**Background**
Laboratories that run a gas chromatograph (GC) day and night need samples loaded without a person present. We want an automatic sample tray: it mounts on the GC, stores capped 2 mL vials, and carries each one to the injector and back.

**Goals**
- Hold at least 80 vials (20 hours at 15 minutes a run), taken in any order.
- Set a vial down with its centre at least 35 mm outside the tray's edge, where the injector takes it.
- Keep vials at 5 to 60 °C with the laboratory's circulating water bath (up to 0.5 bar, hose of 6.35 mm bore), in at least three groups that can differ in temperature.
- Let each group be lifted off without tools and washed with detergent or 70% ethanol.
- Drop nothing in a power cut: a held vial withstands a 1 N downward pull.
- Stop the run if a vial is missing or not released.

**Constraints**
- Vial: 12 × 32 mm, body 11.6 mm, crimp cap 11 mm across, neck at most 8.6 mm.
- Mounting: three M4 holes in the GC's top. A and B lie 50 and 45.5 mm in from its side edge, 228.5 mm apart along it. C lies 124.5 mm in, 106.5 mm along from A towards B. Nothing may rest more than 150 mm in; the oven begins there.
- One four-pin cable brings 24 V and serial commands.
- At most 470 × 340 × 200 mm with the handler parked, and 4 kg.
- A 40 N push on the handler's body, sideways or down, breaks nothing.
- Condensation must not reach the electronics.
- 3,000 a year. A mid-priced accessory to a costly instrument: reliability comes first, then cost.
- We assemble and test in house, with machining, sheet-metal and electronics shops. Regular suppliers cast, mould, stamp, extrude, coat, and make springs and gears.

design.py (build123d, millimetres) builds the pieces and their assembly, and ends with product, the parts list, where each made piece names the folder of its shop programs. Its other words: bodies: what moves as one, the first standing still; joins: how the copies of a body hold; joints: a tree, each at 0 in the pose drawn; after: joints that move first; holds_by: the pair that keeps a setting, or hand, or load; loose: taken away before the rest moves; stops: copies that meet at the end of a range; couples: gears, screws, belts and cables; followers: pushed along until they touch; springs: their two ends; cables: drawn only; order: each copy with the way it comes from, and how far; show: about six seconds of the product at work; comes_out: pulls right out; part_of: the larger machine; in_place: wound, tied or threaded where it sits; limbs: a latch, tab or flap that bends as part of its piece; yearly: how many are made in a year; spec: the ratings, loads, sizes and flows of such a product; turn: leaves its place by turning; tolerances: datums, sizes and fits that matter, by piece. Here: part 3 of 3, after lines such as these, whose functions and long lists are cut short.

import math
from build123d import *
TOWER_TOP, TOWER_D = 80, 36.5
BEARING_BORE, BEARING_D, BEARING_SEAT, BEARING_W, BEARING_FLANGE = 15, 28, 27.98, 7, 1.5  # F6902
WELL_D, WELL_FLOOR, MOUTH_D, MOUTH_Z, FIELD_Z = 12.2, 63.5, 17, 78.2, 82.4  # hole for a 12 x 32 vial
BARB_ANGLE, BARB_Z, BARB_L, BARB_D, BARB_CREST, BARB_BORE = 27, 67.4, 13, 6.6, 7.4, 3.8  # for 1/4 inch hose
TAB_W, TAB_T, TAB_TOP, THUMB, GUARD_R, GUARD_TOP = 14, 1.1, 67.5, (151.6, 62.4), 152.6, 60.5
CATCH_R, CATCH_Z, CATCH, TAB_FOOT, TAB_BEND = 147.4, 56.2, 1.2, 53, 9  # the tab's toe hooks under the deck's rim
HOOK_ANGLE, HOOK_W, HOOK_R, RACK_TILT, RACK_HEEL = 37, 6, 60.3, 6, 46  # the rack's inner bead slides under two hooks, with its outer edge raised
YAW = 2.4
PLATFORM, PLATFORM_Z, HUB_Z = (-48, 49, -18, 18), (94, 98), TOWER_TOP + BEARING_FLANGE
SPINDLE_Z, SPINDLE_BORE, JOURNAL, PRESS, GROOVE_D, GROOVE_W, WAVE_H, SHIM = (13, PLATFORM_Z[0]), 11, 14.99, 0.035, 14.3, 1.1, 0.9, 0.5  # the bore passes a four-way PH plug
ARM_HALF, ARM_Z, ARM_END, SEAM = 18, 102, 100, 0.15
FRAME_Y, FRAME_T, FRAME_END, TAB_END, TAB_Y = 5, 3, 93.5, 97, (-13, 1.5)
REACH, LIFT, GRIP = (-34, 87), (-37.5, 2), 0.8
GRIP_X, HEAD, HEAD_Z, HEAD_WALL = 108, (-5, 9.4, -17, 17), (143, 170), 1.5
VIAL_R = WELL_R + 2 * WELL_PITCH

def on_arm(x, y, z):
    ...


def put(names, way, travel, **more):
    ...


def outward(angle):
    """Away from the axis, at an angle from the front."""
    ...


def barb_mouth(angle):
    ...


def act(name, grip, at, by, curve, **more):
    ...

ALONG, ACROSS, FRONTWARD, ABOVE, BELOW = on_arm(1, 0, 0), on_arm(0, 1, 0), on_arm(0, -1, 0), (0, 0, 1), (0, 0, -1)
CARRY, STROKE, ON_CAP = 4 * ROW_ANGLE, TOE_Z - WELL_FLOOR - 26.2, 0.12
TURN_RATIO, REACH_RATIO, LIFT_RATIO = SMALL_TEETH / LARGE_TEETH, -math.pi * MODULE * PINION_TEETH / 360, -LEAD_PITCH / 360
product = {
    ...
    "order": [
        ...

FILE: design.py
        put("Vial-1", ABOVE, 40),
    ],
    "show": [
        {"move": {"turn motor": (90 - YAW) / TURN_RATIO, "reach motor": (VIAL_R - GRIP_X) / REACH_RATIO, "grip": GRIP}, "seconds": 1},
        {"move": {"lift motor": -STROKE / LIFT_RATIO}, "seconds": 0.7},
        {"move": {"grip": ON_CAP}, "seconds": 0.2},
        {"move": {"lift motor": 0, "vial.slide": STROKE}, "seconds": 0.7},
        {"move": {"turn motor": (90 - CARRY - YAW) / TURN_RATIO, "vial.turn": -CARRY}, "seconds": 1},
        {"move": {"lift motor": -STROKE / LIFT_RATIO, "vial.slide": 0}, "seconds": 0.7},
        {"move": {"grip": GRIP}, "seconds": 0.2},
        {"move": {"lift motor": 0}, "seconds": 0.7},
        {"move": {"turn motor": 0, "reach motor": REACH[1] / REACH_RATIO, "grip": 0}, "seconds": 1},
    ],
    "tolerances": {
        "Spindle": {"features": [{"at": (d / 2, 0, z), "size": [-0.006, 0.006]} for d, z in ((JOURNAL, TOWER_TOP - 3), (BEARING_BORE + PRESS, HUB_Z + 6))]},
        "Turret": {"features": [{"at": (BEARING_BORE / 2, 0, HUB_Z + 6), "size": "H6"}]},
    },
    "part_of": "gas chromatograph",
    "spec": {
        "size": [421, 309, 181], "grams": 3280, "volts": 24, "watts": 60,
        "mates": [["Rack top-1", "vial 12x32 hole"]], "wetted": ["Rack top-1", "Rack floor-1", "Hose barb-1"], "meets": ["water", "ethanol"], "range_c": [5, 60], "bar": 0.5,
        "flows": [{"of": "water", "bar": 0.5, "in": barb_mouth(-BARB_ANGLE), "out": barb_mouth(BARB_ANGLE), "bore": 2.5}],
        "work": [
            {"drive": "turn motor", "by": "motor", "out": "turn", "travel": 345, "newtons": 150, "rated": 70},
            {"drive": "reach motor", "by": "motor", "out": "reach", "travel": 120, "newtons": 3, "rated": 30},
            {"drive": "lift motor", "by": "motor", "out": "lift", "travel": 39, "newtons": 2, "rated": 2},
        ],
        "loads": [{"in": "Rack top-1", "bar": 0.5}, {"joint": "turn", "newton_metres": 10}, *[{"on": "Arm frame-1", "newtons": 50, "way": way, "at": on_arm(85, FRAME_Y, 140)} for way in (ACROSS, BELOW)]],
        "acts": [
            act("turn the arm aside", "Front shell-1", on_arm(85, -ARM_HALF, 140), ["detent of the stepper motor", "grease"], [[0, 0.8], [90, 0.8]], joint="turn"),
            act("press the rack's tab", "Rack top-1", (0, 0.1 - THUMB[0], THUMB[1]), ["tab"], [[0, 0], [TAB_BEND, 11]], joint="tab"),
            act("raise the rack's outer edge", "Hose barb-2", barb_mouth(BARB_ANGLE) - outward(BARB_ANGLE) * 5, [["Rack top-1", "Deck-1"]], [[0, 0.6], [RACK_TILT, 0.6]], joint="rack.turn"),
            act("draw the rack out", "Hose barb-2", barb_mouth(BARB_ANGLE) - outward(BARB_ANGLE) * 5, [["Rack floor-1", "Deck-1"]], [[0, 0.2], [40, 0.2]], joint="rack.slide"),
            act("tube from hole", "Vial-1", (0, VIAL_R, WELL_FLOOR + 29), [["Vial-1", "Rack top-3"]], [[0, 0.03], [30, 0.03]], joint="vial.slide"),
            act("hose on barb", "Hose barb-2", barb_mouth(BARB_ANGLE), ["stretch of the hose"], [[0, 0], [3, 25], [6, 35], [11, 40]], mate="1/4 inch hose"),
        ],
    },
}
